**Kick-off: powered load-carrying exoskeleton for the legs**

An army trials company wants soldiers to carry ammunition and stores over broken ground without the weight resting on spine and knees. We will build a powered lower-body exoskeleton, delivered with a stand and one adapted pair of boots. Volume is 20 a year.

**Load.** 40 kg, as two 20 kg loads in front of the wearer, where his hands can steer but needn't carry them. They come on snap hooks of 10 mm bar. An issue rucksack of up to 20 kg, with 25 mm webbing, must be able to hang from the shoulders instead.

**Movement.** With the 40 kg he squats until the knee is bent 105° and rises within 1.5 s. In walking the knee swings at 250°/s. The hip must allow 100° forward and 25° outward, the ankle 30° up and down.

**Fit.** Hip to knee 410 to 480 mm, knee to ankle 400 to 440 mm. The boot is the issue size 270, with a sole 110 mm wide and 34 mm thick; it may be altered. Gloved hands must lock and free the feet without tools.

**Size and duty.** At most 25 kg without boots, and 650 mm wide, legs straight. 40 minutes at full power on one charge, renewed in the field without tools. Rain, mud, and air up to 35 °C.

**Safety.** A stop within the wearer's reach. If power fails, the loaded wearer may sink slowly but must not drop.

**Stand.** Base within 500 x 500 mm, steady on ground sloping 8°. The suit lifts off it without tools.

**Upkeep.** The company's workshop has a lathe, a mill and hand tools. Worn parts must be replaceable one at a time.

We have machining, sheet metal, welding, composites, sewing and electronics assembly in house, and regular suppliers for castings, forgings, mouldings, gears, surface treatment, drives and fluid power.

## Design

**What 40 kg asks of one leg**

I allow 12.6 kg for everything above the hips and 4.75 kg for each leg. On one foot, the standing leg carries 40 + 12.6 + 4.75 = 57 kg, or 560 N. In a squat each knee carries about 290 N. With the longest shank of 455 mm leaning 35° forward, the knee lies 277 mm ahead of the ankle, as it is 20 mm ahead even when upright. So it needs 290 N x 0.277 m = 80 N m. Walking on a knee bent 20° asks less: 560 N x 82 mm = 46 N m.

**Hanging the load in front**

Arms from the pelvis would have to pass outside the hips, where legs and hands swing. I bring the load down from the shoulders instead. Two booms reach forward over them, and each drops a pair of 4 mm ropes to a grip with a 12 mm eye. The ropes hang 103 mm ahead of the hip axis, so 40 kg tips the wearer forward by 40 N m. The pack behind him offsets part of that and the harness takes the rest.

The booms stand on a 7075 shoulder yoke, carried by two 15 x 20 mm rails of 6061. Each rail takes 196 N x 211 mm = 41 N m. At the 6.6 mm screw holes that is 41,400 / 560 mm³ = 74 MPa, well below the yield of about 240 MPa. How the holes bear the load's bounce is to be tested.

**Power at the knee without width at the knee**

A motor and reducer on each knee is the obvious choice. It would stand outside the thigh beam, whose face lies 241 mm from the middle, so the width limit leaves it 84 mm, just where the hands swing. Each leg would also swing its own motor.

I use one motor and gear pump on the back and a slim hydraulic cylinder behind each thigh beam. At 90 bar a 20 mm bore pushes 2.8 kN. It works on a 70 mm lever, whose effective arm is 33 mm with the knee straight, 70 mm at 70° and 38 mm at 120°. Peak torque is therefore 92, 196 and 107 N m.

The 440 W motor can keep up 4.8 MPa, or 1.5 kN. At 105° the arm is 54.5 mm, which gives 82 N m against the 80 needed. At 120° only 57 N m can be sustained, so the deepest squat is for passing through, not for resting in.

The 10 mm rod, taken as a strut over the full 372 mm, buckles at 7.2 kN. The barrel's wall is 2.2 mm at its waist and sees about 40 MPa.

**Letting the leg swing**

The pump's 5 l/min moves one cylinder at 265 mm/s, or 217°/s at mid bend. That is too slow for walking. A solenoid valve on each barrel therefore joins both cylinder ends through a short DN6 hose. The rod side has 236 of the bore's 314 mm², so three quarters of the oil crosses there and only the rod's share uses the long DN4 hoses. A gas bladder keeps the tank under pressure, so the cylinder doesn't draw air.

**Standing on one leg**

The hip swings outward on an 18 mm pin behind the pelvis, 135 mm from the middle. On one foot, with that weight taken in the middle, the frame wants to drop to the free side with 560 N x 135 mm = 76 N m. The hip arm's heel leans on a rubber pad in the crossbar, which takes about 3.3 kN, or 9 MPa. A grade that bears this has still to be chosen.

If the wearer's trunk gives no help, the moment at the leg is 560 N x 225 mm = 126 N m. The hip yoke's 18 mm spindle then sees 221 MPa, repeated at every step. That is too much for aluminium in fatigue, so yoke and spindle are one piece of 42CrMo4. Hips and ankles are otherwise passive, with hard stops.

**Fitting the man and his boots**

A slotted blade slides in the thigh beam and a slotted bar in the shank, each held by two M6 screws. They give 400 to 495 mm and 390 to 455 mm. At the longest settings 47 and 45 mm still overlap.

The ankle turns in the shank and has a bronze cross between two forks, with its pins 10 mm apart in height. The foot link drops over a steel stud on a plate let into the boot's midsole. A lever with a cam draws the stud home, and a sprung pin locks it.

**Making 20 a year**

No mould pays at this volume. Most load-carrying links are milled from 7075, with pocket corners that suit ordinary cutters. Most flat plates are laser-cut. The pack cover, battery tray and cooler bracket are folded from 5052. Cylinder bores are reamed to 20.03 mm, and 30 µm of hard anodising closes them to size. The stand is welded from steel bar, tube and plate, and painted. Pads and straps are cut and sewn.

Motor, pump, valves, sensors, cooler, battery, buckles and boots are bought. Joints run in standard pressed bushes, or directly in the bronze at the ankle, so the company's workshop can renew them.

**Hoses, leads and order of work**

Two hoses and four leads run from the pack to each leg. One lead ends at the hip. The rest loop outside it with slack for the longest thigh and enter a guard on the thigh beam, where a grommet grips the bundle. Because the barrel hangs on the thigh and only rocks, the hoses need no loop at the knee.

Assembly starts with the crossbar on the stand's two pegs. Rails, yoke, booms and pads follow, then the power unit and main board with their hoses and leads, and the cover and battery. The legs go on from hip to foot, then the harness, and last the hoses and leads are laid along the legs. For service, the cover draws off backward over the side leads; the leads of battery and stop button pass through it or end on it, and are undone inside. A star knob frees each leg's hip block from its arm.

**Check against the brief**

- **40 kg in front:** to be tested. The static sums hold, but the thigh blade is the weak spot. Beside its slot, 126 N m gives 353 MPa at every step. 7075 yields near 500, but 221 MPa already rules out aluminium for the spindle. So the blade is of 42CrMo4 too, quenched and tempered, though the pair adds 0.5 kg to the suit. How long the slot lasts in steel is still to be tested. The thigh beam, of 7075, sees 126,000 / 700 mm³ = 180 MPa beside its guard pockets, which must be left out unless the beam's fatigue life is proved. The shank's bar is still of 7075. If the ankle's roll stop had to pass the same 126 N m on, the bar would see 126,000 / 390 mm³ = 323 MPa beside its slot. Unless a test shows that the thigh cuff keeps most of that off it, the bar must be of steel too, which adds more weight. The changes under heat and stop are not yet in the model that follows, and both hold up its release.
- **Snap hooks:** to be tested. The eye is 12 mm across and 12 mm wide, so a sharply bent 10 mm bar may bind in it. The eye must then be made narrower or bored larger.
- **Rucksack:** to be tested. The slots take 25 mm webbing, but the battery reaches 286 mm behind the hip, so 20 kg pulls back with at least 56 N m.
- **Squat and rise:** met on torque for the rise itself, as 90 bar gives about 150 N m at 105°. Repeating it on the motor's rated torque leaves only 82 N m against 80, before losses in hoses and valves, and is to be tested. If the effective torque over whole squats exceeds the motor's rated 0.97 N m, it needs a stronger motor. Two cylinders need 68 cm³, which takes 0.8 s at full flow. Whether the hanging loads clear his thighs is to be tested.
- **Swing at 250°/s:** to be tested for drag.
- **Joint ranges:** met. Hip 120° forward and 30° outward, knee 120°, ankle 35° each way, against 100°, 25°, 105° and 30°.
- **Leg lengths:** met. 400 to 495 mm covers 410 to 480, and 390 to 455 mm covers 400 to 440.
- **Boots:** met on function, as the plate fits the 110 x 34 mm sole and the lever needs no tools; use in gloves is to be tested.
- **Mass:** estimated at 22 kg, to be weighed.
- **Width:** met, about 570 mm of the 650 over the leads at the hips.
- **40 minutes:** to be tested. 403 Wh / 500 W gives 48 minutes from a fully used battery. But 440 W is the motor's shaft power and the valves take up to 34 W, which leaves too little for losses. The true draw has still to be measured; above 600 W the battery must be larger. Two thumb screws and a push-pull plug free it.
- **Heat at 35 °C:** not met at full power. The cooler sheds 5 W/K, so 200 W of losses put the oil at 75 °C. If all 440 W became heat, it would be far too small. On level ground and in repeated squats nearly all of it does, and 440 W would put the oil at 123 °C. The motor's own losses also end in the block or in the air on its way to the cooler. To hold 75 °C, cooler and fan must therefore shed at least 500 W / 40 K = 12.5 W/K, which costs room and weight in the pack. The fan's 38 m³/h can carry off 12 W/K at most, so it takes more air as well as a larger cooler. Their sizes, and a new way for the leg hoses that pass beside the cooler, have still to be worked out.
- **Rain and mud:** to be tested. The main board has a gasketed case, but the pack is vented. If water reaches motor drive or converter, they need cases too.
- **Stop and power loss:** not met for the stop, to be tested for power loss. The button is on the pack's right side, 190 mm behind the hip axis, where the wearer must find it by hand. It must move to the front of a shoulder strap, where he can see it, at the cost of a longer lead and a rainproof case for its contacts. With these the button is 61 mm deep, the left strap carries the display, and the right one passes close to a load rope. A mount that keeps the button clear of the swinging rope, and the lead's way into the pack, have still to be worked out. Without power the swing valves shut and the knee valves throttle the oil. The knee is damped, not locked, and its sinking speed is to be tested.
- **Stand:** the base is met at 420 x 406 mm within 500 x 500, and the suit lifts off two pegs. Solid bar keeps the weight low; steadiness at 8° is to be tested.
- **Upkeep:** met, with separate bushes, pins and seals. The bushes in the blind bores of hip block and shank have to be pulled or bored out.

design.py (build123d, millimetres) builds the pieces and their assembly, and ends with product, the parts list, where each made piece names the folder of its shop programs. Part 1 of 6:

FILE: design.py
import math
from collections import defaultdict
from contextlib import contextmanager

from build123d import *


# Axes. x is outward on the wearer's left, y is backward; the hip flexion axis lies at y = 0.
LEG_X = 225  # plane of the leg
SWING_X, SWING_Y, SWING_Z = 135, 143, 1115  # hip abduction axis
HIP_Z = 980
KNEE_Y, KNEE_Z = 35, 560
ANKLE_X, ANKLE_Y, ANKLE_Z = 215, 55, 160
ROLL_DROP, ROLL_POSE = 10, 10
ABDUCTION, HIP_TURN, HIP_FLEXION, KNEE_BEND = (-10, 30), 20, (-15, 120), 120  # degrees
ANKLE_TURN, ANKLE_FLEXION, ANKLE_ROLL = 15, 35, 15  # degrees each way
THIGH_SET, SHANK_SET = (-20, 75), (-10, 55)  # length settings

# Fits
RUN = 0.04  # off a pin that runs in a bush or a reamed hole
TIGHT = 0.02  # off the hole of a pressed dowel, which is sold 0.01 over size
PIN_TIGHT = 0.03  # interference of a pressed pivot pin, H7/s6
FLOAT = 0.1  # end play at each side of a joint
LEAD_IN = 0.4
REAMER_ROOM = 1  # drilled beyond a blind reamed hole
FLANGE = 1  # wall and flange of a composite bush, ISO 3547
PITCH = {2.5: 0.45, 3: 0.5, 4: 0.7, 5: 0.8, 6: 1, 8: 1.25}
CLEAR = {2.5: 2.9, 3: 3.4, 4: 4.5, 5: 5.5, 6: 6.6, 8: 9}
BUSH_FLANGE = {8: 15, 10: 18, 12: 20, 18: 26}
FILLET = 0.8  # at the root of a spindle, inside the mouth of its bush
CIRCLIP = {8: (7.6, 0.8), 18: (17, 1.2)}  # groove diameter and thickness, DIN 471

# Stand
BASE_W, BASE_H, BASE_EDGE = 30, 50, 2  # solid bar, so that it stands at 10 degrees with a leg raised
STAND_X, STAND_FRONT, STAND_L = 195, -28, 406
POST, POST_WALL, POST_Y = 25, 2, 250
SADDLE_W, SADDLE_T, PEG_X, PEG_D, PEG_L = 56, 15, 16, 12, 60  # the crossbar drops over two pegs
RAIL_PLUG = (16, 7)

# Back frame
BAR_HALF, BAR_D, BAR_UP, BAR_DOWN = 160, 50, 25, 30  # pelvic crossbar, about the abduction axes
BAR_SCREW_Z = (-17, 13)
SPINE_Y, SPINE_HALF = 98, 76  # front face of the rails, half the frame's width
RAIL_W, RAIL_D, RAIL_FOOT, RAIL_TOP = 15, 20, 1087, 1568
RAIL_X = SPINE_HALF - RAIL_W / 2
PLATE_T, PLATE_FOOT, PLATE_TOP = 3, 1141, 1368
PLATE_SCREW_Z = (1160, 1240, 1297, 1349)
YOKE_T, YOKE_FOOT = 6, 1412
YOKE_SCREW_Z = (1425, 1490, 1555)
COVER_T, COVER_BEND, COVER_BACK, COVER_FOOT, COVER_TOP = 1.5, 2, 215, 1142, 1572
COVER_D, COVER_H, COVER_FLAP = COVER_BACK - COVER_T - SPINE_Y - 1, COVER_TOP - COVER_FOOT, SPINE_HALF - COVER_BEND - 3
COVER_LEG, COVER_RELIEF = COVER_D - COVER_BEND, COVER_BEND + COVER_T + 3
COVER_SIDES = ((SPINE_HALF, -COVER_D), 90, [COVER_LEG, (COVER_BEND, 90), 2 * (SPINE_HALF - COVER_BEND), (COVER_BEND, 90), COVER_LEG])
COVER_ENDS = ((-COVER_D, COVER_T), 0, [COVER_LEG, (COVER_BEND, 90), COVER_H - 2 * (COVER_BEND + COVER_T), (COVER_BEND, 90), COVER_LEG])
COVER_SCREW_Z = (1200, 1385, 1525)
LEG_GROMMET, TOP_GROMMET, GROMMET_HOLE = (128, 1170), (132, 1444), 12  # y, z
LEG_CLIP_Z, TOP_CLIP_Z, TOP_CLIP_LIFT = 1220, 1478, 10  # on the rails' backs
CLIP_W, CLIP_T, CLIP_LEG = 10, 1.2, 8
GROMMETS = [(s, *at) for s in (-1, 1) for at in (LEG_GROMMET, TOP_GROMMET)]
HOSE_SLOT, HOSE_SLOT_END = 22, 14
FEED_Z = 1362  # battery lead in the cover's back
STOP_AT, STOP_GUARD = (190, 1215), (46, 30, 1.5)  # y, z in the cover's right side, where no rucksack lies; it has still to move to the front of a shoulder strap, where the wearer can see it
VENT_Z, OUTLET_Z = (1385, 1397, 1409, 1421, 1433, 1445), (1156, 1165, 1174, 1183)  # the fan blows out under the battery
BATTERY, BATTERY_Z, BATTERY_SCREW_X = (280, 65, 100), 1204, 45
BATTERY_Y = COVER_BACK + 6 + BATTERY[1] / 2
BATTERY_PLUG, BATTERY_SOCKET_H = (16, 34), 6
TRAY_W, TRAY_T, TRAY_DROP, TRAY_LIP, TRAY_ARM, TRAY_PLAY = 148, 3, 56, 12, 32, 1
TRAY_FOLD = ((TRAY_T, -TRAY_DROP), 90, [TRAY_DROP - 2 * TRAY_T, (TRAY_T, -90), BATTERY[1] + TRAY_PLAY - TRAY_T, (2 * TRAY_T, 90), TRAY_LIP])
TRAY_SIDES = ((-BATTERY[0] / 2 - TRAY_PLAY - TRAY_T, TRAY_LIP + TRAY_T), -90, [TRAY_LIP, (2 * TRAY_T, 90), BATTERY[0] + 2 * (TRAY_PLAY - TRAY_T), (2 * TRAY_T, 90), TRAY_LIP])
TRAY_SCREWS = [(x, z) for x in (-66, 66) for z in (-20, -46)]

# Booms: their frame is rolled outward about y, then splayed
BOOM_ROOT, BOOM_ROLL, BOOM_SPLAY = (91, 132, 1655), 20, 15
BOOM_W, BOOM_H, TONGUE = 26, 28, 10
BOOM_L, BOOM_RISE = 150, 13  # to the head, degrees
BOOM_BOLTS = (0, 22)
BOOM_COVER, BOOM_COVER_AT = (81, 26), (-71.5, 0)
HEAD_BOLTS = (122, 140)
HEAD_TIP = (-202, 29)
FOOT_A = (BOOM_ROOT[1] - SPINE_Y) * math.tan(math.radians(BOOM_SPLAY))  # where the foot meets the yoke
FOOT_SCREW_B = (-42, -66)
BRACKET_A, BRACKET_B, BRACKET_T = (-46, -5, 18), (-52, -10, 1), 4  # red strap bracket, in the rolled frame
BRACKET_SLOT, BRACKET_SCREW_A, BRACKET_BAR, BRACKET_BAR_H, LOOP_SLOT = 5, -36, (-3, -24), 4.5, 4  # the lifter's loop goes round a level bar between two slots
SHOULDER_B = -33  # the yoke's sloping edge
GUIDE_ANGLE, GUIDE_L, GUIDE_W, GUIDE_T = 35, 76, 21, 12
BELL_R, BELL_FLARE = 10, 3  # the mouths bend the ropes at three diameters
GUIDE_BOLTS = (-5, 5)
ROPE, ROPE_WAY, ROPE_PITCH, GRIP_Z = 4, 4.5, 8, 1268
SLEEVE_D, SLEEVE_L = 7, 10  # swaged rope stop
GRIP_W, GRIP_H, GRIP_T, GRIP_PLATE_T = 32, 54, 13, 3
GRIP_SCREWS = [(-11.5, 19), (11.5, 19), (-9, -17), (9, -17), (0, -10)]
EYE_W, EYE_HOLE, EYE_AT, GRIP_FLOOR = 12, 12, (17, -15), 9

# Power unit
BLOCK_W, BLOCK_D, BLOCK_H, INSULATOR_T = 120, 76, 32, 4
BLOCK_Y, BLOCK_Z = SPINE_Y + INSULATOR_T + BLOCK_D / 2, PLATE_TOP - BLOCK_H
BLOCK_SCREW_X, BLOCK_SCREW_Z = (-45, -15, 15, 45), 21
GALLERY_D, GALLERY_Y, GALLERY_Z = 6, 20, 14  # pressure at +y, return at -y
VALVE_X, VALVE, SERVICE_Y, SERVICE_Z = 46, (28, 58, 46), 7.5, 22
LOAD_SENSOR_H = 13  # a sandwich plate under each knee valve
VALVE_SCREWS = [(x, y) for x in (-10, 10) for y in (-25.5, 25.5)]
SENSOR_X, ACCUMULATOR_AT, FILTER_AT, THERMISTOR_AT = -16, (-49, 22), (49, -GALLERY_Y), (34, 24)
BONDED_SEAL = {8: (8.7, 14, 1), 10: (10.7, 16, 1.5)}  # bore, outside, thickness
RELIEF_NOSE, FILTER_L = 6, 62
RELIEF_X, RELIEF_Z, RELIEF_REACH = 14, 23, 20  # the relief valve's cavity passes over the pressure gallery
RELIEF_SEAT_Y, RELIEF_SEAT_L = 25.5, 9  # the nose's seat begins at the floor of the side chamber
RELIEF_FEED, RELIEF_DRAIN = (RELIEF_X, 18), (RELIEF_X, 27.5)  # upright ways: pressure gallery to nose, side chamber to tank
FEED_PLUG_SUNK = 0.5  # clear of the pump's face
PILOT, MOTOR_W, MOTOR_L, MOTOR_SCREW = 20, 56, 76, 23.5
PUMP_SCREW_X, PUMP_PILOT_H, COUPLING_Z, COUPLING_SCREW_Z, SHAFT_FLAT = 22, 4, 5, (4.5, 17.5), 0.5
PUMP_SEALS, PUMP_SEAL_CORD, PUMP_SEAL_SEAT = ((0, PILOT, 23.5), (GALLERY_Y, 6, 9)), 1.5, 1.2  # O-rings at pilot and outlet: y, bore, seat
FILL_Y, FILL_Z = 30.5, 7  # the cooled oil enters the tank here; it is also filled and bled here
TANK_BORE, TANK_WALL, TANK_H, TANK_FLOOR, TANK_FLANGE, TANK_SCREW, GASKET_T = 66, 2, 84, 10, 5, 31, 1
FAN, FAN_T, FAN_BORE, FAN_PITCH, FAN_HUB = 60, 25, 57, 50, 31
COOLER_T, COOLER_Y, COOLER_Z, COOLER_PORT_Z = 22, 182, 1178, 12  # y: its back, on the bracket
HANGER_T, HANGER_TOP, HANGER_FRONT, HANGER_SCREWS = 3, BLOCK_Z - GASKET_T - TANK_H, 150, [(-14, 158), (14, 158)]
HANGER_FOLD = ((HANGER_FRONT, HANGER_TOP), 0, [COOLER_Y - HANGER_T - HANGER_FRONT, (2 * HANGER_T, -90), HANGER_TOP - 2 * HANGER_T - COOLER_Z + FAN / 2 + 2])
OIL_WAY, HOSE = 3.5, 8  # DN4 hose, ports M8 x 1

# Electronics
UNITS = {"drive": (-32, 1203, 52, 22, 84), "converter": (32, 1223, 48, 14, 48), "contactor": (32, 1177, 48, 24, 34)}  # x, z, width, depth, height
MAIN_BOARD, MAIN_Z, MAIN_LIFT = (110, 96, 1.6), 1510, 6
MAIN_HOLES = [(x, y) for x in (-50, 50) for y in (-43, 43)]
MAIN_PLUGS = {"power": (-12.5, -41, 4), "oil": (-4, -41, 2), "drive": (4, -41, 3), "pressure": (12.5, -41, 2.5),  # x, y, the lead's diameter
              "display": (-30, 41, 4), "fan": (-17, 41, 2), "coil": (-7, 41, 2), "stop": (8, 41, 3), "service": (30, 41, 6),
              **{f"{hand} {lead}": (s * x, y, 3) for hand, s in (("left", -1), ("right", 1))
                 for lead, x, y in (("valve", 21, -41), ("swing", 29, -41), ("load", 38.5, -41), ("foot", 48, -20), ("knee", 48, -4), ("hip", 48, 12))}}
CASE, CASE_WALL, CASE_GASKET, CASE_SQUEEZE, LEAD_SEAL_T = (119, 105, 19), 2.4, 2, 0.6, 2  # its height is above the board's underside
CASE_POST_R, CASE_INSIDE_R = 3.8, 5.5
ENCODER_BOARD, ENCODER_END = (15, 24, 1), 6  # the chip lies this far from the board's end
ENCODER_H, ENCODER_ROOM, ENCODER_SCREW = 5.5, 4.2, (10.7, 10)
MAGNET_D, MAGNET_H = 6, 2.5
WIRE, POWER_WIRE = 3, 4
DISPLAY, DISPLAY_WALL, BEZEL_T = (56, 96, 13), 2, 1.5
DISPLAY_SCREWS = [(x, y) for x in (-23, 23) for y in (-43, 43)]
SCREEN = (46, 70, 6)

# Hip
ARM_T, ARM_HUB, ARM_STOP_R, ARM_STOP_D, SWING_D = 30, 20, 19, 8, 18
ARM_HEEL, ARM_BUFFER_T, FORK_X = 14, 12, 107  # the heel leans on a pad, which carries 76 N m at 5 degrees
ARM_SLOPE, STRUT_H, STRUT_BEND, STRUT_END = 32, 26, 34, 30  # the strut slopes down, and from its bend on also forward, into the block's back
ARM_L = (LEG_X - SWING_X) / math.cos(math.radians(ARM_SLOPE))
TENON, TENON_L, TENON_PLAY = (24, 20, 5), 24, 0.06  # width, height, corner; the leg draws off here for packing
KNOB_SEAT, KNOB_D, KNOB_H, KNOB_STUD = 24, 25, 22, 30  # seat: from the tenon's middle
HIP_BLOCK_Z, HIP_BLOCK_W, HIP_BLOCK_H, HIP_BLOCK_FRONT, HIP_BLOCK_BACK = 1030, 37, 46, -31, 100
TENON_Z = SWING_Z - ARM_L * math.sin(math.radians(ARM_SLOPE)) - HIP_BLOCK_Z
SLIT_W, SIDE_SLIT, DRAIN_D, DRAIN_Y = 2.6, (-8, 6, 32), 4, (39, 48, 57, 66)  # side slit: y, foot, top
HIP_COVER, HIP_COVER_AT, SIDE_COVER_T = (35, 30), (28.5, 29), 1
SPINDLE_D, SPINDLE_L, TOP_BUSH_L, OILER_Z = 18, 27, 15, 11.5
SPINDLE_TIP_D, SPINDLE_TOP, KEEPER_D, KEEPER_AT = 14, 35.5, 4, (6, 30.5)  # a cross pin keeps it in, above both bushes
TURN_STOP_R, TURN_STOP_D = 17, 5
SPRING_PIN_Y, SPRING_ANCHOR_Y, SPRING_Z, SPRING_D, SPRING_WIRE = 20, 64, 6, 9, 1.4
CLIP_AT = (62, 38)  # y, z on the block's outer side
HIP_YOKE_W, HIP_YOKE_D, HIP_STOP_R, HIP_STOP_D, PIVOT_D = 29, 28, 14, 6, 12
HIP_HUB_T, HIP_FORK_TOP, PIN_FLAT = 14, 25, (6, 0.5)
BLADE_T, BLADE_W, BLADE_L = 10, 28, 194

# Thigh, about the knee axis
BEAM_TOP, BEAM_FRONT, BEAM_BACK, BEAM_OUT, BEAM_IN = 348, -54, -16, 16, -13
NOSE_TOP, NOSE_L, NOSE_ANGLE, NOSE_FOOT, NOSE_END = 165, 74, 10, 14, -38
NOSE_Y = BEAM_FRONT - NOSE_L * math.sin(math.radians(NOSE_ANGLE))
NOSE_Z = NOSE_TOP - NOSE_L * math.cos(math.radians(NOSE_ANGLE))
CHEEK, KNEE_R, HUB_R = 10, 20, 18
HUB_T = 2 * (CHEEK - FLANGE - FLOAT)
CLAMP_SCREW, CLAMP_SCREW_Z, CLAMP_T = 6, (333, 311), 6
STAY_T, STAY_SCREWS, STAY_DOWELS = 6, [(-40, 16), (-36, 100), (-36, 152)], [(-42, 30), (-36, 138)]
GUARD_W, GUARD_D, GUARD_TOP, GUARD_NOTCH = 24, 32, 304, 6
UPPER_BAYS, LOWER_BAYS = (27, 60, 37), (40, 26)
GUARD_SCREW_Y, GUARD_SCREW_END = 28, 13
NOSE_PLATE, NOSE_PLATE_AT, NOSE_SCREWS = (28, 62, 3), 8, [(x, s) for x in (-9, 9) for s in (5, 40)]
NOSE_X = (BEAM_OUT + BEAM_IN) / 2
KNEE_PAD, KNEE_PAD_SCREWS = (22, 74, 2), [(x, z) for x in (-6.5, 6.5) for z in (-32, 32)]
KNEE_PAD_Z = (NOSE_Z + NOSE_FOOT) / 2
HOSE_CLAMP_AT, HOSE_CLAMP_SCREW = (-10, 46), 16
GUARD_HOSES, GUARD_LEADS = [(4.5, 9.5), (4.5, 18.5)], [(14, 14), (14, 8.5), (14, 19.5)]  # where they lie in a guard
CUFF_R, CUFF_FLAT, CUFF_Y, CUFF_Z, CUFF_SCREW_Z, CUFF_MOUNT_T = 84, 24, -12, 128, 15, 6

# Knee cylinder, 20 bore and 10 rod. Its barrel hangs on the thigh, so that the hoses need no slack; s runs down it from that pin
ANCHOR = (5, 312)
LEVER_R, LEVER_ANGLE = 70, 147  # from straight up, toward the back
LEVER = (LEVER_R * math.sin(math.radians(LEVER_ANGLE)), LEVER_R * math.cos(math.radians(LEVER_ANGLE)))
RAM_L = math.dist(ANCHOR, LEVER)
RAM_TILT = math.degrees(math.atan2(LEVER[0] - ANCHOR[0], ANCHOR[1] - LEVER[1]))
BORE, BORE_PILOT, ROD, BARREL_D, BARREL_BLANK, BARREL_BACK = 20, 19.5, 10, 25, 50, 21.5
NECK_L, EYE_R, BORE_COAT = 24, 9, 0.03  # the bore is reamed so much larger, and its hard anodising closes it to 20 H8
BORE_FOOT, BARREL_L, PORT_S, WAIST = 32, 197, (36, 186), (64, 177)  # at full bend the piston's nose lands on the flat floor of the bore
GLAND_D, GLAND_T, GLAND_SPIGOT, GLAND_CAP_T, ROD_WAY = 21, 9, 14, 6, 10.3
GLAND_SCREWS = [(x, y) for x in (-9.5, 9.5) for y in (-9.5, 9.5)]
SEAL_D, SEAL_ROOM, RING_WIDTH, ROD_BUSH_L, WIPER_D, WIPER_H = 18, 6, 2.5, 10, 16, 3
GLAND_GROOVE = GLAND_D - 3.4  # for an O-ring of 2
PISTON_L, PISTON_D, PISTON_NOSE = 28, BORE - 0.3, (16, 6, 13)  # nose: diameter, length, across its flats
PISTON_GROOVES = [(17, 10, 4), (15.1, 17, 2.2), (17, 24, 4)]  # guide ring, seal, guide ring: diameter, middle, width
ROD_END, ROD_THREAD, ROD_RELIEF = 8, 12, (6.2, 2.5)
ROD_EYE_T, ROD_EYE_L, ROD_BOSS = 9.6, 30, (14, 15)  # boss: across, length
ROD_SOCKET = ROD_THREAD + 2  # thread in piston and eye
ROD_FLATS, ROD_FLAT_L = 8, 6
SWING_BLOCK_W, SWING_BLOCK_D, SWING_AXIS, SWING_WAY, TRANSFER_HOSE = 27, 24, 10, 5, 10.5  # the swing valve's block on the barrel's back; DN6 hose, ports M10 x 1
SWING_THREAD, SWING_NOSE = (14, 8), (9, 16, 22)  # its cavity: M14 x 1 and depth; the nose's seat, from and to
SWING_PORT_S, SWING_SCREWS = (36, 52), [(x, s) for x in (-9.5, 9.5) for s in (35, 58)]
SWING_VALVE_H, HOSE_END_L, PORT_SEAL = 40, 24, (6, 9)  # O-ring: bore, seat
BANJOS = {8: (12, 10, 8.8, 22, 3), 10: (15, 13, 12, 28, 5)}  # by thread: the eye's diameter and height, the tail's diameter and reach, bore

# Shank
SHANK_BAR_T, SHANK_BAR_W, SHANK_BAR_END = 10, 30, -260
KNEE_STOP, KNEE_STOP_SCREW_Z = (16, 8, 34), (-47, -63)
KNEE_DOWEL_Z = sum(KNEE_STOP_SCREW_Z) / 2  # a dowel takes the stop's 4.6 kN
SLEEVE_TOP, SLEEVE_FOOT, SLEEVE_W, SLEEVE_FLOOR, SLEEVE_SCREW_Z = 240, 131, 38, 9, (226, 204)  # above the ankle axis
CRANK_FOOT = 28

# Ankle and foot
FORK_W, CROWN_D, EAR_R = 23, 30, 7.5  # of both forks
CROSS_W, CROSS_D, CROSS_END = 15.8, 14, 7  # between the upper and the lower fork's ears; its flat ends from the pins
FLEXION_FLOOR, ROLL_FLOOR = 10, 8  # each fork's floor from its pin
ANKLE_SPINDLE_D, ANKLE_SPINDLE_L, ANKLE_KEEPER_Z, ANKLE_STOP_R, ANKLE_STOP_D = 10, 21, 43, 11.5, 4
BUFFER_D, BUFFER_L, BUFFER_SQUEEZE = 8, 9, 0.3
SHIELD_T, SHIELD_SCREW, ANKLE_PIN_HOLLOW = 1, (7.5, 22.5), 4
SOCKET_X, SOCKET_Y, SOCKET_Z, SOCKET_T, SOCKET_W, EAR_GAP = -20, -16, -52, 8, 32, 20  # from the roll axis
LATCH_X, LATCH_Z, LATCH_R, LATCH_FLAT, LATCH_L = -7.5, -70.2, 7.5, 3.4, 41
LATCH_LEAN, LATCH_OPEN = 15, 45  # degrees: shut, it lies on the link's slanted side
LATCH_FACES, LATCH_STOP = (-1.5, 5.5), (7, 9)  # across and along the latch
PADDLE_W, PADDLE_L, PADDLE_T, PADDLE_TANG, PADDLE_LIP = 32, 25, 3, 13, 4
PADDLE_SCREWS = [(y, LATCH_L - PADDLE_TANG / 2) for y in (-5, 5)]
CATCH_AT, CATCH_D, CATCH_TRAVEL = (2, 13), 3, 3.5  # a sprung pin in the back ear locks the shut latch
STUD_W, STUD_H, STUD_NECK, STUD_HEAD_W, STUD_HEAD_T = 12, 24, SOCKET_T + 4 * FLOAT, 18, 4.5
DOCK_LEAD = 3.5  # of the head and the ears
BOOT_X, BOOT_HEEL, BOOT_L, SOLE_HALF, SOLE_H = 57, 232, 292, 55, 34
BOOT_ROWS = [(34, -288, -3, 51), (46, -286, -3, 51), (58, -279, -3, 50), (70, -260, -4, 48), (82, -226, -5, 46), (96, -196, -7, 44),
             (114, -171, -9, 43), (136, -151, -11, 42), (162, -137, -12, 41), (192, -129, -10, 42), (222, -127, -5, 44)]  # z, front, back, half width
QUARTER, FACING, COLLAR, LACE_GAP, FACING_W = 2.5, 6, 4.5, 13, 22  # quarters, facings and collar stand so far proud of the vamp; half the gap over the tongue
EYELET_Z, HOOK_Z, EYE_ANGLE, LACE_D = (81, 93, 108, 125), (146, 165, 184, 203), 20, 3.4  # angle round the boot from its front
BOW_LOOP = [(3, -1, 3), (14, -6, 4), (34, -14, -16), (48, -22, -48), (43, -27, -61), (33, -26, -54), (24, -18, -26), (12, -8, -8), (3, -1, -1)]  # from the knot
BOW_END = [(2.4, -4, 0), (4, -13, -5), (9, -25, -22), (16, -36, -52), (24, -48, -84)]
STUD_Y, STUD_Z, BOOT_PLATE_T, BOOT_SCREWS = -108, 60, 4, [(-16, -41), (0, -47), (16, -41)]
SOLE_PLATE_W, SOLE_PLATE_T, SOLE_PLATE_IN = 60, 4, 77
SOLE_FOLD = ((SOLE_HALF + 1 - SOLE_PLATE_T - SOLE_PLATE_IN, SOLE_H - SOLE_PLATE_T), 0, [SOLE_PLATE_IN, (SOLE_PLATE_T, -90), 20])
STUD_X = SOLE_HALF + 1 + SOLE_PLATE_T

# Pads and harness
PAD_GRIP, PAD_BOARD_T, FOAM_T, CLOTH, PAD_ROUND = {"Back": 16, "Lumbar": 12}, 4, 19, 1, 12  # grip: plate and spacer
BACK_PAD_Z, LUMBAR_PAD_Z = 1400, 1020
BACK_PAD = [(48, 0, 20), (56, 100, 120), (84, 158, 50), (142, 186, 16), (122, 218, 18), (52, 218, 30), (28, 205, 30)]  # half outline: x, z, radius
LUMBAR_BOARD = [(40, 68, 10), (62, 132, 10), (14, 175, 20)]
BACK_PAD_SCREWS = [(x, z) for x in (-30, 30) for z in (40, 180)]
LUMBAR_PAD_SCREWS = [(-50, 130), (50, 130), (0, 166)]
STITCH_D, STITCH_PITCH, BELT_TAB_V, TEE_NUT_D = 3, 12, 45, 5.5  # the belt is sewn to the lumbar board through its web and a tab above it
WEB_W, CUFF_WEB_W, WEB_T, TAPE_W, TAPE_T, KEEPER_L = 38, 45, 2, 25, 1, 22
MESH_T, BINDING_OUT, PIPING = 5, 4, 5  # a pad and its lining are each one layer of spacer mesh; the cord that binds both has its middle so far outside their edge
STRAP_PAD_T = 2 * MESH_T
BUCKLE_T, FRAME_BAR, RELEASE_BAR, LADDER_SLOT, LADDER_END = 4, 19, 44, 12.5, 20  # adjusting bars from the sewn-in bar; the end bar's edges from them

# How the webbing hangs: straight runs, and folds (radius, angle, skew of the fold's line), all along its middle
LADDER_R, LADDER_LEAD, LADDER_UNDER, EYE_LIFT = 4.05, 3, 5.1, (BUCKLE_T + WEB_T) / 2
LADDER = [LADDER_LEAD, (LADDER_R, 180), 2.1, (3, 55), 4.2, (3, -55)]  # round a buckle's adjusting bar and back under its end bar, which jams it
SEWN_EYE = [(EYE_LIFT, 180), 4, (6, 35), 3.1, (6, -35), 22]  # round a bar and back on itself
EYE_SLOT = (-5, BUCKLE_T / 2 + WEB_T + FLOAT)  # the eye fills its slot
END_STOP = [(4, -100), 14, (3, 180), 10]  # a doubled end can't slip out of its buckle
SLIDER_HUMP = [(3.5, -55), 2.5, (3.5, 55), 6, (3.5, 55), 2.5, (3.5, -55)]
STRAP_ROOT, STRAP_SWAY = (86, SPINE_Y - PAD_GRIP["Back"] + WEB_T / 2, 1578), (18, 380, 550)  # the shoulder straps curve outward by so much, from and to
SHOULDER_RISE, SHOULDER_TOP, SHOULDER_FALL = [40, (6, -90), 13, (10, -22)], 44, (20, -62)
SHOULDER_HANG = {"left": [62, (100, -12, 28), 93, (133, 22, -23), 78, (124, -15, -27), 75],
                 "right": [62, (40, 37, 61), 115, (98, -43, 27), 30, (104, 14, 31), 75]}
SHOULDER_PADS = {"left": ((140, 538), 70, (-35, 37)), "right": ((140, 462), 60, (-13, 29))}  # ends, length of the rounded foot, edges; the left one carries the display
PAD_FLARE, KEEPER_S = (185, 245), {"left": (425, 503), "right": (305, 530)}
LIFTER_LAP, LIFTER_TAIL, LOOP_LAP = 25, {"left": 20, "right": 48}, 20
SIDE_STRAP = {"left": [18, (17, -200, -9), 66, (10, 73, -55), 39, (23, 143, 17), 64, (10, -32, -47), 38],  # from the shoulder strap's buckle to the crossbar
              "right": [18, (6, -125, 24), 32, (27, -181, -46), 60, (12, 190, -13), 120, (12, 46, 3), 38]}
SIDE_TAIL = {"left": [36, (40, -18, -45), 24], "right": [38, (30, -20, -45), 24]}
ANCHOR_SCREW, ANCHOR_L, ANCHOR_LEAN = (-20.5, -2.5), 35, 34  # y, z on the crossbar's end; to the plate's bar; degrees forward
BELT_Z, BELT_HALF, BELT_DROOP, BELT_CURVE, BELT_EYE = 1112, 275, 36, 160, 289  # each wing curves down to an angle within a length
BELT_H, WING_H, BELT_TAPER, WING_NOSE = 148, 52, 135, 36
WINGS = {"left": [40, (72, 32, 20), 38, (47, 57, 4)], "right": [18, (60, 33), 23, (30, 92, 9)]}
WING_BUCKLE_SWING = {"left": 1, "right": -17}
BELT_END = {"left": [25, (8, -110, -51), 5, (8, -47, -51), 61], "right": [9, (8, -58, -23), 21, (8, 96, 28), 45]}
BELT_TAIL = {"left": [25, (9, 110, -51), 16, (19, 21, -33), 120], "right": [22, (10, -54, -31), 31, (8, 112, 39), 72]}
WEB_CLIP_BACK = {"left": 55, "right": 35}  # from the tail's end
DISPLAY_AT, DISPLAY_IN, DISPLAY_ROLL, DISPLAY_TURN, DISPLAY_LIFT, DISPLAY_MOUNT_Y = 273, 11, 15, 35, 22, (14, 34)
SLEEVE_RIBS, SLEEVE_AT = 20, 395  # of the corrugated sleeve on the display's lead; its middle along the strap


# ---------------------------------------------------------------- sketch and hole features

X, Y, Z = Vector(1, 0, 0), Vector(0, 1, 0), Vector(0, 0, 1)
UP = (Align.CENTER, Align.CENTER, Align.MIN)
DOWN = (Align.CENTER, Align.CENTER, Align.MAX)
CUT, KEEP = Mode.SUBTRACT, Mode.INTERSECT
HANDS = {"left": 1, "right": -1}
WORLD = Location()


def side(x):
    """Sketch plane (y, z) that extrudes outward."""
    return Plane.YZ.offset(x)


def front(y):
    """Sketch plane (x, z) that extrudes forward."""
    return Plane.XZ.offset(-y)


def level(z):
    return Plane.XY.offset(z)


def polar(r, degrees):
    return r * math.cos(math.radians(degrees)), r * math.sin(math.radians(degrees))


def spun(a, b, degrees):
    c, s = polar(1, degrees)
    return a * c - b * s, a * s + b * c


def rounded(*corners):
    """A polygon; a third number at a corner is its radius."""
    points = [Vector(c[0], c[1]) for c in corners]
    if sum(a.cross(b).Z for a, b in zip(points, points[1:] + points[:1])) < 0:
        return rounded(*corners[::-1])
    edges, ends = [], []
    for before, at, after, corner in zip(points[-1:] + points, points, points[1:] + points[:1], corners):
        a, b = (before - at).normalized(), (after - at).normalized()
        radius, half = corner[2] if len(corner) > 2 else 0, math.acos(a.dot(b)) / 2
        ends.append((at + a * (radius / math.tan(half)), at + b * (radius / math.tan(half))))
        if radius:
            edges.append(Edge.make_three_point_arc(ends[-1][0], at + (a + b).normalized() * (radius / math.sin(half) - radius), ends[-1][1]))
    lines = [Edge.make_line(p[1], q[0]) for p, q in zip(ends, ends[1:] + ends[:1]) if (p[1] - q[0]).length > 1e-6]
    face = Face(Wire(lines + edges))
    return face if face.normal_at().Z > 0 else -face


def pane(a0, a1, b0, b1, radius=0):
    return rounded((a0, b0, radius), (a1, b0, radius), (a1, b1, radius), (a0, b1, radius))


def both_halves(half):
    return [*half, *[(-c[0], *c[1:]) for c in reversed(half)]]


def inset(corners, by):
    """The same outline, smaller all round; the corners run counter-clockwise."""
    points, out = [Vector(c[0], c[1]) for c in corners], []
    for before, at, after, corner in zip(points[-1:] + points, points, points[1:] + points[:1], corners):
        a, b = Z.cross((at - before).normalized()), Z.cross((after - at).normalized())
        p = at + (a + b) * (by / (1 + a.dot(b)))
        out.append((p.X, p.Y, corner[2] - math.copysign(by, a.cross(b).Z)))
    return out


def stop_notch(radius, pin, start, end):
    """The room that a stop pin sweeps between two angles; it meets the ends."""
    short = math.degrees(FLOAT / radius)
    with BuildSketch() as notch:
        SlotArc(Edge.make_circle(radius, Plane.XY, start + short, end - short), pin + 2 * FLOAT)
    return notch.sketch


def truss(a0, a1, b0, b1, bays, rib=1.6, radius=0.9):
    """Triangular pockets that leave a zigzag rib."""
    high, pockets = (b1 - b0) / bays, []
    dip = rib / 2 * math.hypot(a1 - a0, high) / (a1 - a0)
    reach = (a1 - a0) * (high - dip) / high
    for bay in range(bays):
        low, top = b0 + bay * high + (rib / 2 if bay else 0), b0 + (bay + 1) * high - (rib / 2 if bay < bays - 1 else 0)
        near, far, way = (a0, a1, 1) if bay % 2 else (a1, a0, -1)
        pockets.append(rounded((near, top, radius), (near, low + dip, radius), (near + way * reach, top, radius)))
        pockets.append(rounded((far, low, radius), (far, top - dip, radius), (far - way * reach, low, radius)))
    return pockets


def half_section(*points):
    """Half of a turned shape: (radius, z), with an optional corner radius."""
    return Plane.XZ * rounded(*points)


def holes(points, way, section):
    tool = Solid.revolve(half_section(*section), 360, Axis.Z)
    add([Plane(p, z_dir=way) * tool for p in points], mode=CUT)


def drill(points, way, d, depth, point=False):
    holes(points, way, [(0, 0), (d / 2, 0), (d / 2, depth), (0, depth + point * 0.3 * d)])


def ream(points, way, d, depth, through=False):
    """An H7 hole with a lead-in at each open end."""
    r = d / 2
    end = [(r, depth - LEAD_IN), (r + LEAD_IN, depth)] if through else [(r, depth)]
    if d < 8 and not through:  # too small for the boring head: the pilot runs on
        end += [(round(d) / 2 - 0.1, depth), (round(d) / 2 - 0.1, depth + REAMER_ROOM)]
        depth += REAMER_ROOM + 0.3 * (round(d) - 0.2)
    holes(points, way, [(0, 0), (r + LEAD_IN, 0), (r, LEAD_IN), *end, (0, depth)])


def tap(points, way, d, depth, pitch=None):
    """A blind thread, with the tap drill's hole running on under it."""
    pitch = pitch or PITCH[d]
    core, deep = (d - pitch) / 2, depth + 2.5 * pitch
    holes(points, way, [(0, 0), (d / 2, 0), (d / 2, depth), (core, depth), (core, deep), (0, deep)])


def hexagon(across_flats, z0, z1, mode=Mode.ADD):
    with BuildSketch(level(z0)) as section:
        RegularPolygon(across_flats / 2, 6, major_radius=False)
    extrude(section.sketch, amount=z1 - z0, mode=mode)


def other_hand(piece):
    with BuildPart() as mirrored:
        add(piece)
        mirror(about=Plane.YZ, mode=Mode.REPLACE)
    return mirrored.part


def along(course, s, offset=0):
    """Point and heading at length s of a course of straights and (radius, angle) bends; offset is to the left."""
    (a, b), heading, moves = course
    at = Vector(a, b)
    for move in moves:
        if isinstance(move, tuple):
            radius = math.copysign(move[0], move[1])
            run = min(s, radius * math.radians(move[1]))
            turned = heading + math.degrees(run / radius)
            at, heading = at + Vector(polar(radius, heading + 90)) - Vector(polar(radius, turned + 90)), turned
        else:
            run = min(s, move)
            at += Vector(polar(run, heading))
        s -= run
    return at + Vector(polar(offset, heading + 90)), heading


def band(course, near, far, start=0, end=None):
    """The edge view of a strap or a bent sheet that lies between two offsets of a course."""
    marks = [0]
    for move in course[2]:
        marks.append(marks[-1] + (abs(move[0] * math.radians(move[1])) if isinstance(move, tuple) else move))
    end = end or marks[-1]
    edges = [Edge.make_line(along(course, s, near)[0], along(course, s, far)[0]) for s in (start, end)]
    for move, s0, s1 in zip(course[2], marks, marks[1:]):
        s0, s1 = max(s0, start), min(s1, end)
        for offset in (near, far) if s1 > s0 + 1e-6 else ():
            a, mid, b = (along(course, s, offset)[0] for s in (s0, (s0 + s1) / 2, s1))
            edges.append(Edge.make_three_point_arc(a, mid, b) if isinstance(move, tuple) else Edge.make_line(a, b))
    face = Face(Wire(edges))
    return face if face.normal_at().Z > 0 else -face


def run_of(moves):
    return sum(move[0] * math.radians(abs(move[1])) / math.cos(math.radians(sum(move[2:]))) if isinstance(move, tuple) else move for move in moves)


def folds(moves):
    """Where each fold starts and ends along the middle line, its signed radius, its angle and its skew."""
    return [(run_of(moves[:k]), run_of(moves[:k + 1]), math.copysign(move[0], move[1]), move[1], sum(move[2:])) for k, move in enumerate(moves) if isinstance(move, tuple)]


def drape(place, onward, backward=()):
    """Cloth that lies in the xy plane of a place and is folded on both sides of it; a positive angle folds toward z."""
    return Plane(place), {1: folds(onward), -1: folds(backward)}, (-run_of(backward), run_of(onward))


def lay(cloth, s, v=0, w=0):
    """Where a point of the flat cloth comes to lie: s along it, v across, w above its middle."""
    way = -1 if s < 0 else 1
    x, y, z = abs(s), v, w
    for start, end, radius, angle, skew in reversed(cloth[1][way]):
        arc = min(max(spun(abs(s) - start, v, -skew)[0], 0), radius * math.radians(angle))
        x, y = spun(x - start, y, -skew)
        x, z = spun(x - arc, z - radius, math.degrees(arc / radius))
        x, y = spun(x, y, skew)
        x, z = x + start, z + radius
    return cloth[0].from_local_coords((way * x, y, z))


def on_cloth(cloth, s, v=0, w=0):
    """A frame on the cloth, with x along it, away from its place."""
    at = lay(cloth, s, v, w)
    return Plane(at, x_dir=at - lay(cloth, s - math.copysign(0.01, s), v, w), z_dir=lay(cloth, s, v, w + 1) - at).location


def crossing(edges, k, ends, s, skew):
    """Where a fold's line meets the lower or upper edge of a blank."""
    low, high = ends
    while high - low > 1e-9:
        middle = (low + high) / 2
        low, high = (middle, high) if middle + edges(middle)[k] * math.tan(math.radians(skew)) < s else (low, middle)
    return low


def creases(cloth, edges, ends):
    """The folds that lie on a blank, from its one end to the other."""
    every = [(*sorted((way * start, way * end)), radius, angle, way * skew) for way in (-1, 1) for start, end, radius, angle, skew in cloth[1][way][::way]]
    return [fold for fold in every if ends[0] + 0.1 < crossing(edges, 0, ends, fold[0], fold[4]) < ends[1] - 0.1]


def draped(cloth, edges, faces, ends):
    """A blank as it hangs. edges(s) gives its two edges, faces the heights of its two sides."""
    lines, angles = [(ends[0], 0)], [0]
    for start, end, _, angle, skew in creases(cloth, edges, ends):
        lines, angles = lines + [(start, skew), (end, skew)], angles + [angle, 0]
    lines.append((ends[1], 0))
    corners = [(0, faces[0]), (1, faces[0]), (1, faces[1]), (0, faces[1])]
    skin = [Face(Wire.make_polygon([lay(cloth, s, edges(s)[k], w) for k, w in corners])) for s in ends]
    for near, far, angle in zip(lines, lines[1:], angles):
        rails, count = [], 8 + abs(angle) // 12 if angle else 20
        for k, w in corners:
            if angle:
                stations = [crossing(edges, k, ends, near[0] + (far[0] - near[0]) * n / count, near[1]) for n in range(count + 1)]
            else:
                a, b = (crossing(edges, k, ends, *line) for line in (near, far))
                stations = [a + (b - a) * math.sin(n / count * math.pi / 2) ** 2 for n in range(count + 1)]
            points = [lay(cloth, s, edges(s)[k], w) for s in stations]
            straight = all((p - points[0]).cross((points[-1] - points[0]).normalized()).length < 1e-5 for p in points)
            rails.append(Edge.make_line(points[0], points[-1]) if straight else Edge.make_spline(points, parameters=list(range(count + 1)) if angle else None))
        for n, (a, b) in enumerate(zip(rails, rails[1:] + rails[:1])):
            flat = not angle and (n % 2 == 0 or a.geom_type == GeomType.LINE)
            skin.append(Face(Wire([a, Edge.make_line(a @ 1, b @ 1), b, Edge.make_line(b @ 0, a @ 0)])) if flat else Face.make_surface_from_curves(a, b))
    with BuildPart() as piece:
        add(Solid(Shell(skin)).fix(), clean=False)
    return piece.part


def webbing(cloth, width=WEB_W, thickness=WEB_T):
    """The blank of a straight strap."""
    return cloth, lambda s: (-width / 2, width / 2), (-thickness / 2, thickness / 2), cloth[2]


def lining(cloth, edges, faces, ends):
    """The layer on the wearer's side of a pad."""
    return cloth, edges, [w + math.copysign(MESH_T, w) for w in faces], ends


def binding(cloth, edges, faces, ends):
    """A covered cord that is sewn round the edge of a pad and its lining."""
    stations = [ends[0] + (ends[1] - ends[0]) * math.sin(n * math.pi / 160) ** 2 for n in range(81)]
    outline = Wire.make_polygon([(s, edges(s)[k]) for k in (0, 1) for s in stations[::1 - 2 * k]])
    count = 3 * round(outline.length / 24)
    rim = [outline @ ((n / count + 0.25) % 1) for n in range(count)]
    middle = [at + (after - before).normalized().cross(Z) * BINDING_OUT for before, at, after in zip(rim[-1:] + rim, rim, rim[1:] + rim)]
    points, above = ([lay(cloth, p.X, p.Y, max(faces, key=abs) + w) for p in middle] for w in (0, 1))
    planes = [Plane(at, x_dir=(after - before).cross(top - at), z_dir=after - before) for before, at, after, top in zip(points[-1:] + points, points, points[1:] + points, above)]
    rings = [Wire.make_circle(STRAP_PAD_T / 2, plane) for plane in (*planes, planes[0].offset(-0.2))]  # its ends butt
    lengths = [Solid.make_loft(rings[n:n + 4]).faces().sort_by(SortBy.AREA)[-1] for n in range(0, count, 3)]
    with BuildPart() as cord:
        add(Solid(Shell([Face(rings[0]), *lengths, Face(rings[-1])])).fix(), clean=False)
    return cord.part


# ---------------------------------------------------------------- stand

def base_bar(length):
    with BuildPart() as bar:
        with BuildSketch():
            RectangleRounded(BASE_W, BASE_H, BASE_EDGE)
        extrude(amount=length)
    return bar.part


def make_stand_rail():
    with BuildPart() as rail:
        add(base_bar(STAND_L))
        drill([(0, -BASE_H / 2, POST_Y - STAND_FRONT)], Y, *RAIL_PLUG, point=True)
    return rail.part


def make_stand_tie():
    return base_bar(2 * STAND_X - BASE_W)


def make_stand_post():
    with BuildPart() as post:
        with BuildSketch():
            RectangleRounded(POST, POST, 2 * POST_WALL)
            RectangleRounded(POST - 2 * POST_WALL, POST - 2 * POST_WALL, POST_WALL, mode=CUT)
        extrude(amount=SWING_Z - BAR_DOWN - SADDLE_T - BASE_H)
    return post.part


def make_stand_saddle():
    with BuildPart() as saddle:
        with BuildSketch():
            add(pane(-SADDLE_W / 2, SADDLE_W / 2, -BAR_D / 2 + 2, POST_Y - SWING_Y + 20, 5))
        extrude(amount=SADDLE_T)
        ream([(x, 0, 0) for x in (-PEG_X, PEG_X)], Z, PEG_D - TIGHT, SADDLE_T, through=True)
        drill([(0, POST_Y - SWING_Y, 0)], Z, 9, SADDLE_T)  # vents the post
    return saddle.part


# ---------------------------------------------------------------- back frame

def make_crossbar():
    with BuildPart() as bar:
        with BuildSketch(front(BAR_D / 2)):
            add(pane(-BAR_HALF, BAR_HALF, -BAR_DOWN, BAR_UP, 22))
        extrude(amount=BAR_D)
        with BuildSketch(level(-BAR_DOWN)):  # forks for the hip arms
            with GridLocations(2 * FORK_X + 76, 0, 2, 1):
                RectangleRounded(76, ARM_T + 2 * (FLANGE + FLOAT), 6.5)
        extrude(amount=BAR_DOWN + BAR_UP, mode=CUT)
        with BuildSketch(front(BAR_D / 2)):
            for s in (-1, 1):
                add(pane(s * 26, s * 58, 6 - BAR_DOWN, BAR_UP - 6, 7))
                add(pane(s * 79, s * 101, ARM_BUFFER_T + 4 - BAR_DOWN, BAR_UP - 6, 7))
        extrude(amount=BAR_D - 6, mode=CUT)
        for s in (-1, 1):
            ream([(s * SWING_X, -BAR_D / 2, 0)], Y, SWING_D, BAR_D, through=True)
            ream([(s * (SWING_X - ARM_STOP_R), -BAR_D / 2, 0)], Y, ARM_STOP_D - TIGHT, BAR_D, through=True)
            tap([(s * RAIL_X, -BAR_D / 2, z) for z in BAR_SCREW_Z], Y, 6, 14)
            tap([(s * BAR_HALF, *ANCHOR_SCREW)], X * -s, 4, 11)
            ream([(s * PEG_X, 0, -BAR_DOWN)], Z, PEG_D + 2 * FLOAT, PEG_L - SADDLE_T + 1)
    return bar.part


def make_spine_rail():
    with BuildPart() as rail:
        Box(RAIL_W, RAIL_D, RAIL_TOP - RAIL_FOOT, align=(Align.CENTER, Align.MIN, Align.MIN))
        drill([(0, 0, SWING_Z + z - RAIL_FOOT) for z in BAR_SCREW_Z], Y, CLEAR[6], RAIL_D)
        tap([(0, 0, z - RAIL_FOOT) for z in PLATE_SCREW_Z], Y, 4, 9)
        tap([(0, 0, z - RAIL_FOOT) for z in YOKE_SCREW_Z], Y, 5, 12)
        tap([(0, RAIL_D, z - RAIL_FOOT) for z in (LEG_CLIP_Z, TOP_CLIP_Z)], -Y, 4, 9)
        drill([(-RAIL_W / 2, RAIL_D / 2, z - RAIL_FOOT) for z in COVER_SCREW_Z], X, 4, RAIL_W)  # M4
    return rail.part


def unit_screws(name):
    x, z, w, _, h = UNITS[name]
    return [(x + s * (w / 2 - 4), z + t * (h / 2 - 4)) for s in (-1, 1) for t in (-1, 1)]


def make_spine_plate():
    with BuildPart() as plate:
        with BuildSketch(front(0)):
            add(pane(-SPINE_HALF, SPINE_HALF, 0, PLATE_TOP - PLATE_FOOT, 5))
        extrude(amount=PLATE_T)
        screws = [(s * RAIL_X, z) for s in (-1, 1) for z in PLATE_SCREW_Z] + [(x, BLOCK_Z + BLOCK_SCREW_Z) for x in BLOCK_SCREW_X]
        screws += [(x, LUMBAR_PAD_Z + z) for x, z in LUMBAR_PAD_SCREWS]
        drill([(x, 0, z - PLATE_FOOT) for x, z in screws], -Y, CLEAR[4], PLATE_T)
        drill([(x, 0, z - PLATE_FOOT) for name in UNITS for x, z in unit_screws(name)], -Y, 3, PLATE_T)  # M3
    return plate.part

def shoulder(a, b):
    """(x, z) of a point given in the rolled frame of the left boom."""
    x, z = spun(a, b, -BOOM_ROLL)
    return BOOM_ROOT[0] + x, BOOM_ROOT[2] + z


def make_shoulder_yoke():
    half = [(SPINE_HALF, YOKE_FOOT, 5), (SPINE_HALF, 1545, 30), (*shoulder(26, -78), 20), (*shoulder(26, SHOULDER_B), 6), (*shoulder(BRACKET_A[0], SHOULDER_B), 20)]
    spots = lambda points: [(s * x, 0, z - YOKE_FOOT) for x, z in points for s in (-1, 1)]
    with BuildPart() as yoke:
        with BuildSketch(front(0)):
            add(rounded(*both_halves([(x, z - YOKE_FOOT, r) for x, z, r in half])))
        extrude(amount=YOKE_T)
        drill(spots([(RAIL_X, z) for z in YOKE_SCREW_Z]), -Y, CLEAR[5], YOKE_T)
        drill(spots([shoulder(FOOT_A, b) for b in FOOT_SCREW_B]), -Y, CLEAR[6], YOKE_T)
        drill(spots([shoulder(BRACKET_SCREW_A, FOOT_SCREW_B[0])]), -Y, 6, YOKE_T)  # M6
        drill([(x, 0, BACK_PAD_Z + z - YOKE_FOOT) for x, z in BACK_PAD_SCREWS], -Y, CLEAR[4], YOKE_T)
        drill([(x, 0, MAIN_Z + z - YOKE_FOOT) for x, z in MAIN_HOLES], -Y, 3, YOKE_T)  # M3
    return yoke.part


def make_strap_bracket():
    (inner, middle, outer), (low, step, top) = BRACKET_A, BRACKET_B
    with BuildPart() as bracket:
        with BuildSketch(front(BRACKET_T / 2)):
            add(rounded((inner, low, 5), (outer, low, 5), (outer, step, 3), (middle, step, 3), (middle, top, 4), (inner, top, 5)))
            SlotArc(Edge.make_line((inner + 7, top - 7), (middle - 7, top - 7)), BRACKET_SLOT, mode=CUT)  # a rucksack hangs here
            with Locations(Pos(*BRACKET_BAR) * Rot(0, 0, BOOM_ROLL)), GridLocations(0, BRACKET_BAR_H + LOOP_SLOT, 1, 2):
                SlotCenterToCenter(TAPE_W, LOOP_SLOT, mode=CUT)
        extrude(amount=BRACKET_T)
        drill([(a, BRACKET_T / 2, FOOT_SCREW_B[0]) for a in (BRACKET_SCREW_A, FOOT_A)], -Y, CLEAR[6], BRACKET_T)
    return bracket.part


def make_pack_cover():
    """A box folded from one sheet; the origin is on the inside of its back, at its foot."""
    deep, high, outer = COVER_D, COVER_H, COVER_BEND + COVER_T
    with BuildPart() as cover:
        with BuildSketch(level(COVER_RELIEF)):  # back and sides
            add(band(COVER_SIDES, 0, -COVER_T))
        extrude(amount=high - 2 * COVER_RELIEF)
        with BuildSketch(side(-COVER_FLAP)):  # floor and roof
            add(band(COVER_ENDS, 0, -COVER_T))
        extrude(amount=2 * COVER_FLAP)
        with BuildSketch():  # room for the rails
            for s in (-1, 1):
                add(pane(s * (SPINE_HALF - RAIL_W - 1), s * SPINE_HALF, -deep - 9, RAIL_D + 1 - deep, 2))
        extrude(amount=outer, mode=CUT)
        with BuildSketch():  # the hoses leave here
            with GridLocations(2 * VALVE_X, 0, 2, 1):
                add(hose_slot())
        extrude(amount=COVER_T, mode=CUT)
        with BuildSketch(front(COVER_T)):
            with Locations([(x, z - COVER_FOOT) for x in (-32, 32) for z in VENT_Z]):
                SlotOverall(50, 5)
            with Locations([(0, z - COVER_FOOT) for z in OUTLET_Z]):
                SlotOverall(FAN_BORE, 6)
        extrude(amount=COVER_T, mode=CUT)
        inner = COVER_BACK - COVER_T
        for s in (-1, 1):
            drill([(s * SPINE_HALF, SPINE_Y + RAIL_D / 2 - inner, z - COVER_FOOT) for z in COVER_SCREW_Z], X * s, CLEAR[4], COVER_T)
        with BuildSketch(side(0)):  # keyholes: the cover draws off over the leads and their grommets
            for y, z in (LEG_GROMMET, TOP_GROMMET):
                add(pane(-deep - 1, y - inner, z - COVER_FOOT - 5, z - COVER_FOOT + 5))
                with Locations((y - inner, z - COVER_FOOT)):
                    Circle(GROMMET_HOLE / 2)
        extrude(amount=SPINE_HALF + COVER_T, both=True, mode=CUT)
        drill([(0, 0, FEED_Z - COVER_FOOT)], Y, GROMMET_HOLE, COVER_T)
        drill([(-SPINE_HALF, STOP_AT[0] - inner, STOP_AT[1] - COVER_FOOT)], -X, 16.2, COVER_T)
        drill([(x, 0, BATTERY_Z + z - COVER_FOOT) for x, z in TRAY_SCREWS], Y, 5.4, COVER_T)  # clinch nuts M4
    return cover.part


def make_battery_tray():
    """Its lip and two arms cradle the battery, which then stands over the thumb screws' holes."""
    with BuildPart() as tray:
        with BuildSketch(side(-TRAY_W / 2)):
            add(band(TRAY_FOLD, 0, TRAY_T))
        extrude(amount=TRAY_W)
        with BuildSketch(front(BATTERY_Y - COVER_BACK + TRAY_ARM / 2)):
            add(band(TRAY_SIDES, 0, TRAY_T))
        extrude(amount=TRAY_ARM)
        with BuildSketch(front(TRAY_T)):  # way of the fan's air
            add(pane(-FAN / 2 - 2, FAN / 2 + 2, -2 * TRAY_DROP, OUTLET_Z[-1] + 4 - BATTERY_Z, 5))
        extrude(amount=TRAY_T, mode=CUT)
        drill([(x, 0, z) for x, z in TRAY_SCREWS], Y, CLEAR[4], TRAY_T)
        drill([(x, BATTERY_Y - COVER_BACK, 0) for x in (-BATTERY_SCREW_X, BATTERY_SCREW_X)], -Z, CLEAR[6], TRAY_T)
    return tray.part


# ---------------------------------------------------------------- booms and ropes

def on_boom(s, up=0):
    """(y, z) at s along the boom from its root bolt."""
    return spun(-s, up, -BOOM_RISE)


def on_guide(s):
    y, z = spun(0, -s, -GUIDE_ANGLE)
    return HEAD_TIP[0] + y, HEAD_TIP[1] + z


def make_boom_foot_left():
    under, reach = -BOOM_H / 2 - 1, BOOM_ROOT[1] - SPINE_Y
    with BuildPart() as foot:
        with BuildSketch(side(-BOOM_W / 2)):
            add(rounded((-45, -74), (-16, -74, 10), (14, -34, 20), on_boom(-12, under), on_boom(18, under), (-26, SHOULDER_B - 2, 6), (-45, SHOULDER_B - 2)))
        extrude(amount=BOOM_W)
        with BuildSketch(side(-TONGUE / 2)):
            add(rounded(on_boom(-12, under - 2), (*on_boom(-12, 12), 11), (*on_boom(30, 12), 6), (*on_boom(30, under + 4), 3), on_boom(18, under - 2)))
        extrude(amount=TONGUE)
        seat = Plane(Vector(*polar(-reach, 90 - BOOM_SPLAY)), z_dir=Vector(*polar(1, 90 - BOOM_SPLAY)))  # lies on the yoke
        split(bisect_by=seat)
        drill([(-TONGUE / 2, *on_boom(s)) for s in BOOM_BOLTS], X, 6.1, TONGUE)
        tap([(0, -reach / math.cos(math.radians(BOOM_SPLAY)), b) for b in FOOT_SCREW_B], seat.z_dir, 6, 13)
    return foot.part


def make_boom_foot_right():
    return other_hand(make_boom_foot_left())


def make_boom():
    """Lies along -y, with a fork at each end."""
    with BuildPart() as boom:
        with BuildSketch(side(-BOOM_W / 2)):
            add(rounded((BOOM_H / 2, -BOOM_H / 2, 12), (BOOM_H / 2, BOOM_H / 2, 12), (-BOOM_L, BOOM_H / 2), (-BOOM_L, -BOOM_H / 2)))
        extrude(amount=BOOM_W)
        with BuildSketch(level(-BOOM_H / 2)):
            add(pane(-TONGUE / 2 - FLOAT, TONGUE / 2 + FLOAT, -35, 30, 4.5))
            add(pane(-TONGUE / 2 - FLOAT, TONGUE / 2 + FLOAT, -BOOM_L - 10, 13 - HEAD_BOLTS[0], 4.5))
        extrude(amount=BOOM_H, mode=CUT)
        for s in (-1, 1):
            with BuildSketch(side(s * BOOM_W / 2)):
                for y in (-40, -73):
                    add(pane(y - 30, y, 4 - BOOM_H / 2, BOOM_H / 2 - 4, 5.5))
            extrude(amount=-s * 10, mode=CUT)
            tap([(s * BOOM_W / 2, y, z) for y, z in cover_screws(BOOM_COVER, BOOM_COVER_AT)], X * -s, 2.5, 5)
        drill([(-BOOM_W / 2, -s, 0) for s in BOOM_BOLTS], X, 6.1, BOOM_W)
        drill([(-BOOM_W / 2, -s, 0) for s in HEAD_BOLTS], X, 5.1, BOOM_W)
    return boom.part


def make_boom_head():
    start, (y, z) = BOOM_L + 2 * FLOAT, HEAD_TIP
    with BuildPart() as head:
        with BuildSketch(side(-BOOM_W / 2)):
            add(rounded(on_boom(start, -BOOM_H / 2), on_boom(start, BOOM_H / 2), (*on_boom(start + 12, BOOM_H / 2), 20), (y - 11, z + 10, 5), (y - 11, z - 11, 5), (y + 14, z - 11, 8), (*on_boom(start + 10, -BOOM_H / 2), 12)))
        extrude(amount=BOOM_W)
        with BuildSketch(side(-TONGUE / 2)):
            add(rounded(on_boom(start, -12), on_boom(start, 12), (*on_boom(HEAD_BOLTS[0] - 8, 12), 4), (*on_boom(HEAD_BOLTS[0] - 8, -12), 4)))
        extrude(amount=TONGUE)
        with BuildSketch(level(0)):
            add(pane(-TONGUE / 2 - FLOAT, TONGUE / 2 + FLOAT, y - 30, y + 16))
        extrude(amount=60, mode=CUT)
        drill([(-TONGUE / 2, *on_boom(s)) for s in HEAD_BOLTS], X, 5.1, TONGUE)
        drill([(-BOOM_W / 2, *on_guide(s)) for s in GUIDE_BOLTS], X, 4.1, BOOM_W)
    return head.part


def make_rope_guide():
    """Hangs along -z from the middle of its two bolts."""
    neck, window = 20, (26, 42)
    with BuildPart() as guide:
        with BuildSketch(front(GUIDE_T / 2)):
            add(rounded(*both_halves([(GUIDE_W / 2, -GUIDE_L, 2), (GUIDE_W / 2, -neck, 3), (TONGUE / 2, 3 - neck, 3.5), (TONGUE / 2, 9.5)])))
            add(pane(-9, 9, -window[1], -window[0], 1.6), mode=CUT)  # the rope stops lie here
        extrude(amount=GUIDE_T)
        for s in (-1, 1):  # a flute between the two rope tubes
            with BuildSketch(front(s * GUIDE_T / 2)):
                add(rounded((-1.6, BELL_R - GUIDE_L, 1.59), (1.6, BELL_R - GUIDE_L, 1.59), (1.6, 1 - window[1]), (-1.6, 1 - window[1])))
            extrude(amount=s * 1.2, mode=CUT)
        drill([(-TONGUE / 2, 0, -s) for s in GUIDE_BOLTS], X, 4.1, TONGUE)
        mouths, r = [(x, 0, -GUIDE_L) for x in (-ROPE_PITCH / 2, ROPE_PITCH / 2)], ROPE_WAY / 2
        drill(mouths, Z, ROPE_WAY, GUIDE_L - window[1] + 1)
        holes(mouths, Z, [(0, 0), (r + BELL_FLARE, 0), (r, BELL_FLARE, BELL_R), (r, BELL_R), (0, BELL_R)])
    return guide.part


def make_rope_grip():
    """Holds the two rope ends under its plate; the load's carabiner is clipped into the eye at its back."""
    with BuildPart() as grip:
        with BuildSketch(front(GRIP_T)):
            add(pane(-GRIP_W / 2, GRIP_W / 2, -GRIP_H / 2, GRIP_H / 2, 8))
        extrude(amount=GRIP_T)
        with BuildSketch(front(0)):
            add(pane(-10.5, 10.5, -4, 10, 2))
            with GridLocations(ROPE_PITCH, 0, 2, 1):
                add(pane(-ROPE_WAY / 2, ROPE_WAY / 2, 0, GRIP_H))
        extrude(amount=-SLEEVE_D - 0.4, mode=CUT)
        tap([(x, 0, z) for x, z in GRIP_SCREWS], Y, 3, 6.5)
        with BuildSketch(front(GRIP_T)):  # room for the carabiner
            add([pane(s * EYE_W / 2, s * GRIP_W, -GRIP_H, -6, 3.2) for s in (-1, 1)])
        extrude(amount=GRIP_T - GRIP_FLOOR, mode=CUT)
        with BuildSketch(side(-EYE_W / 2)):
            add(rounded((GRIP_FLOOR, -GRIP_H / 2), (EYE_AT[0] + 10, -GRIP_H / 2, 9), (EYE_AT[0] + 10, 0, 9), (GRIP_FLOOR, 0)))
        extrude(amount=EYE_W)
        ream([(-EYE_W / 2, *EYE_AT)], X, EYE_HOLE, EYE_W, through=True)
    return grip.part


def make_grip_plate():
    with BuildPart() as plate:
        with BuildSketch(front(0)):
            add(pane(-GRIP_W / 2, GRIP_W / 2, -GRIP_H / 2, GRIP_H / 2, 8))
        extrude(amount=GRIP_PLATE_T)
        drill([(x, 0, z) for x, z in GRIP_SCREWS], -Y, CLEAR[3], GRIP_PLATE_T)
    return plate.part


# ---------------------------------------------------------------- power unit and electronics

TANK_SCREWS = [(x, y) for x in (-TANK_SCREW, TANK_SCREW) for y in (-TANK_SCREW, TANK_SCREW)]
MOTOR_SCREWS = [(x, y) for x in (-MOTOR_SCREW, MOTOR_SCREW) for y in (-MOTOR_SCREW, MOTOR_SCREW)]
FAN_SCREWS = [(x, y) for x in (-FAN_PITCH / 2, FAN_PITCH / 2) for y in (-FAN_PITCH / 2, FAN_PITCH / 2)]
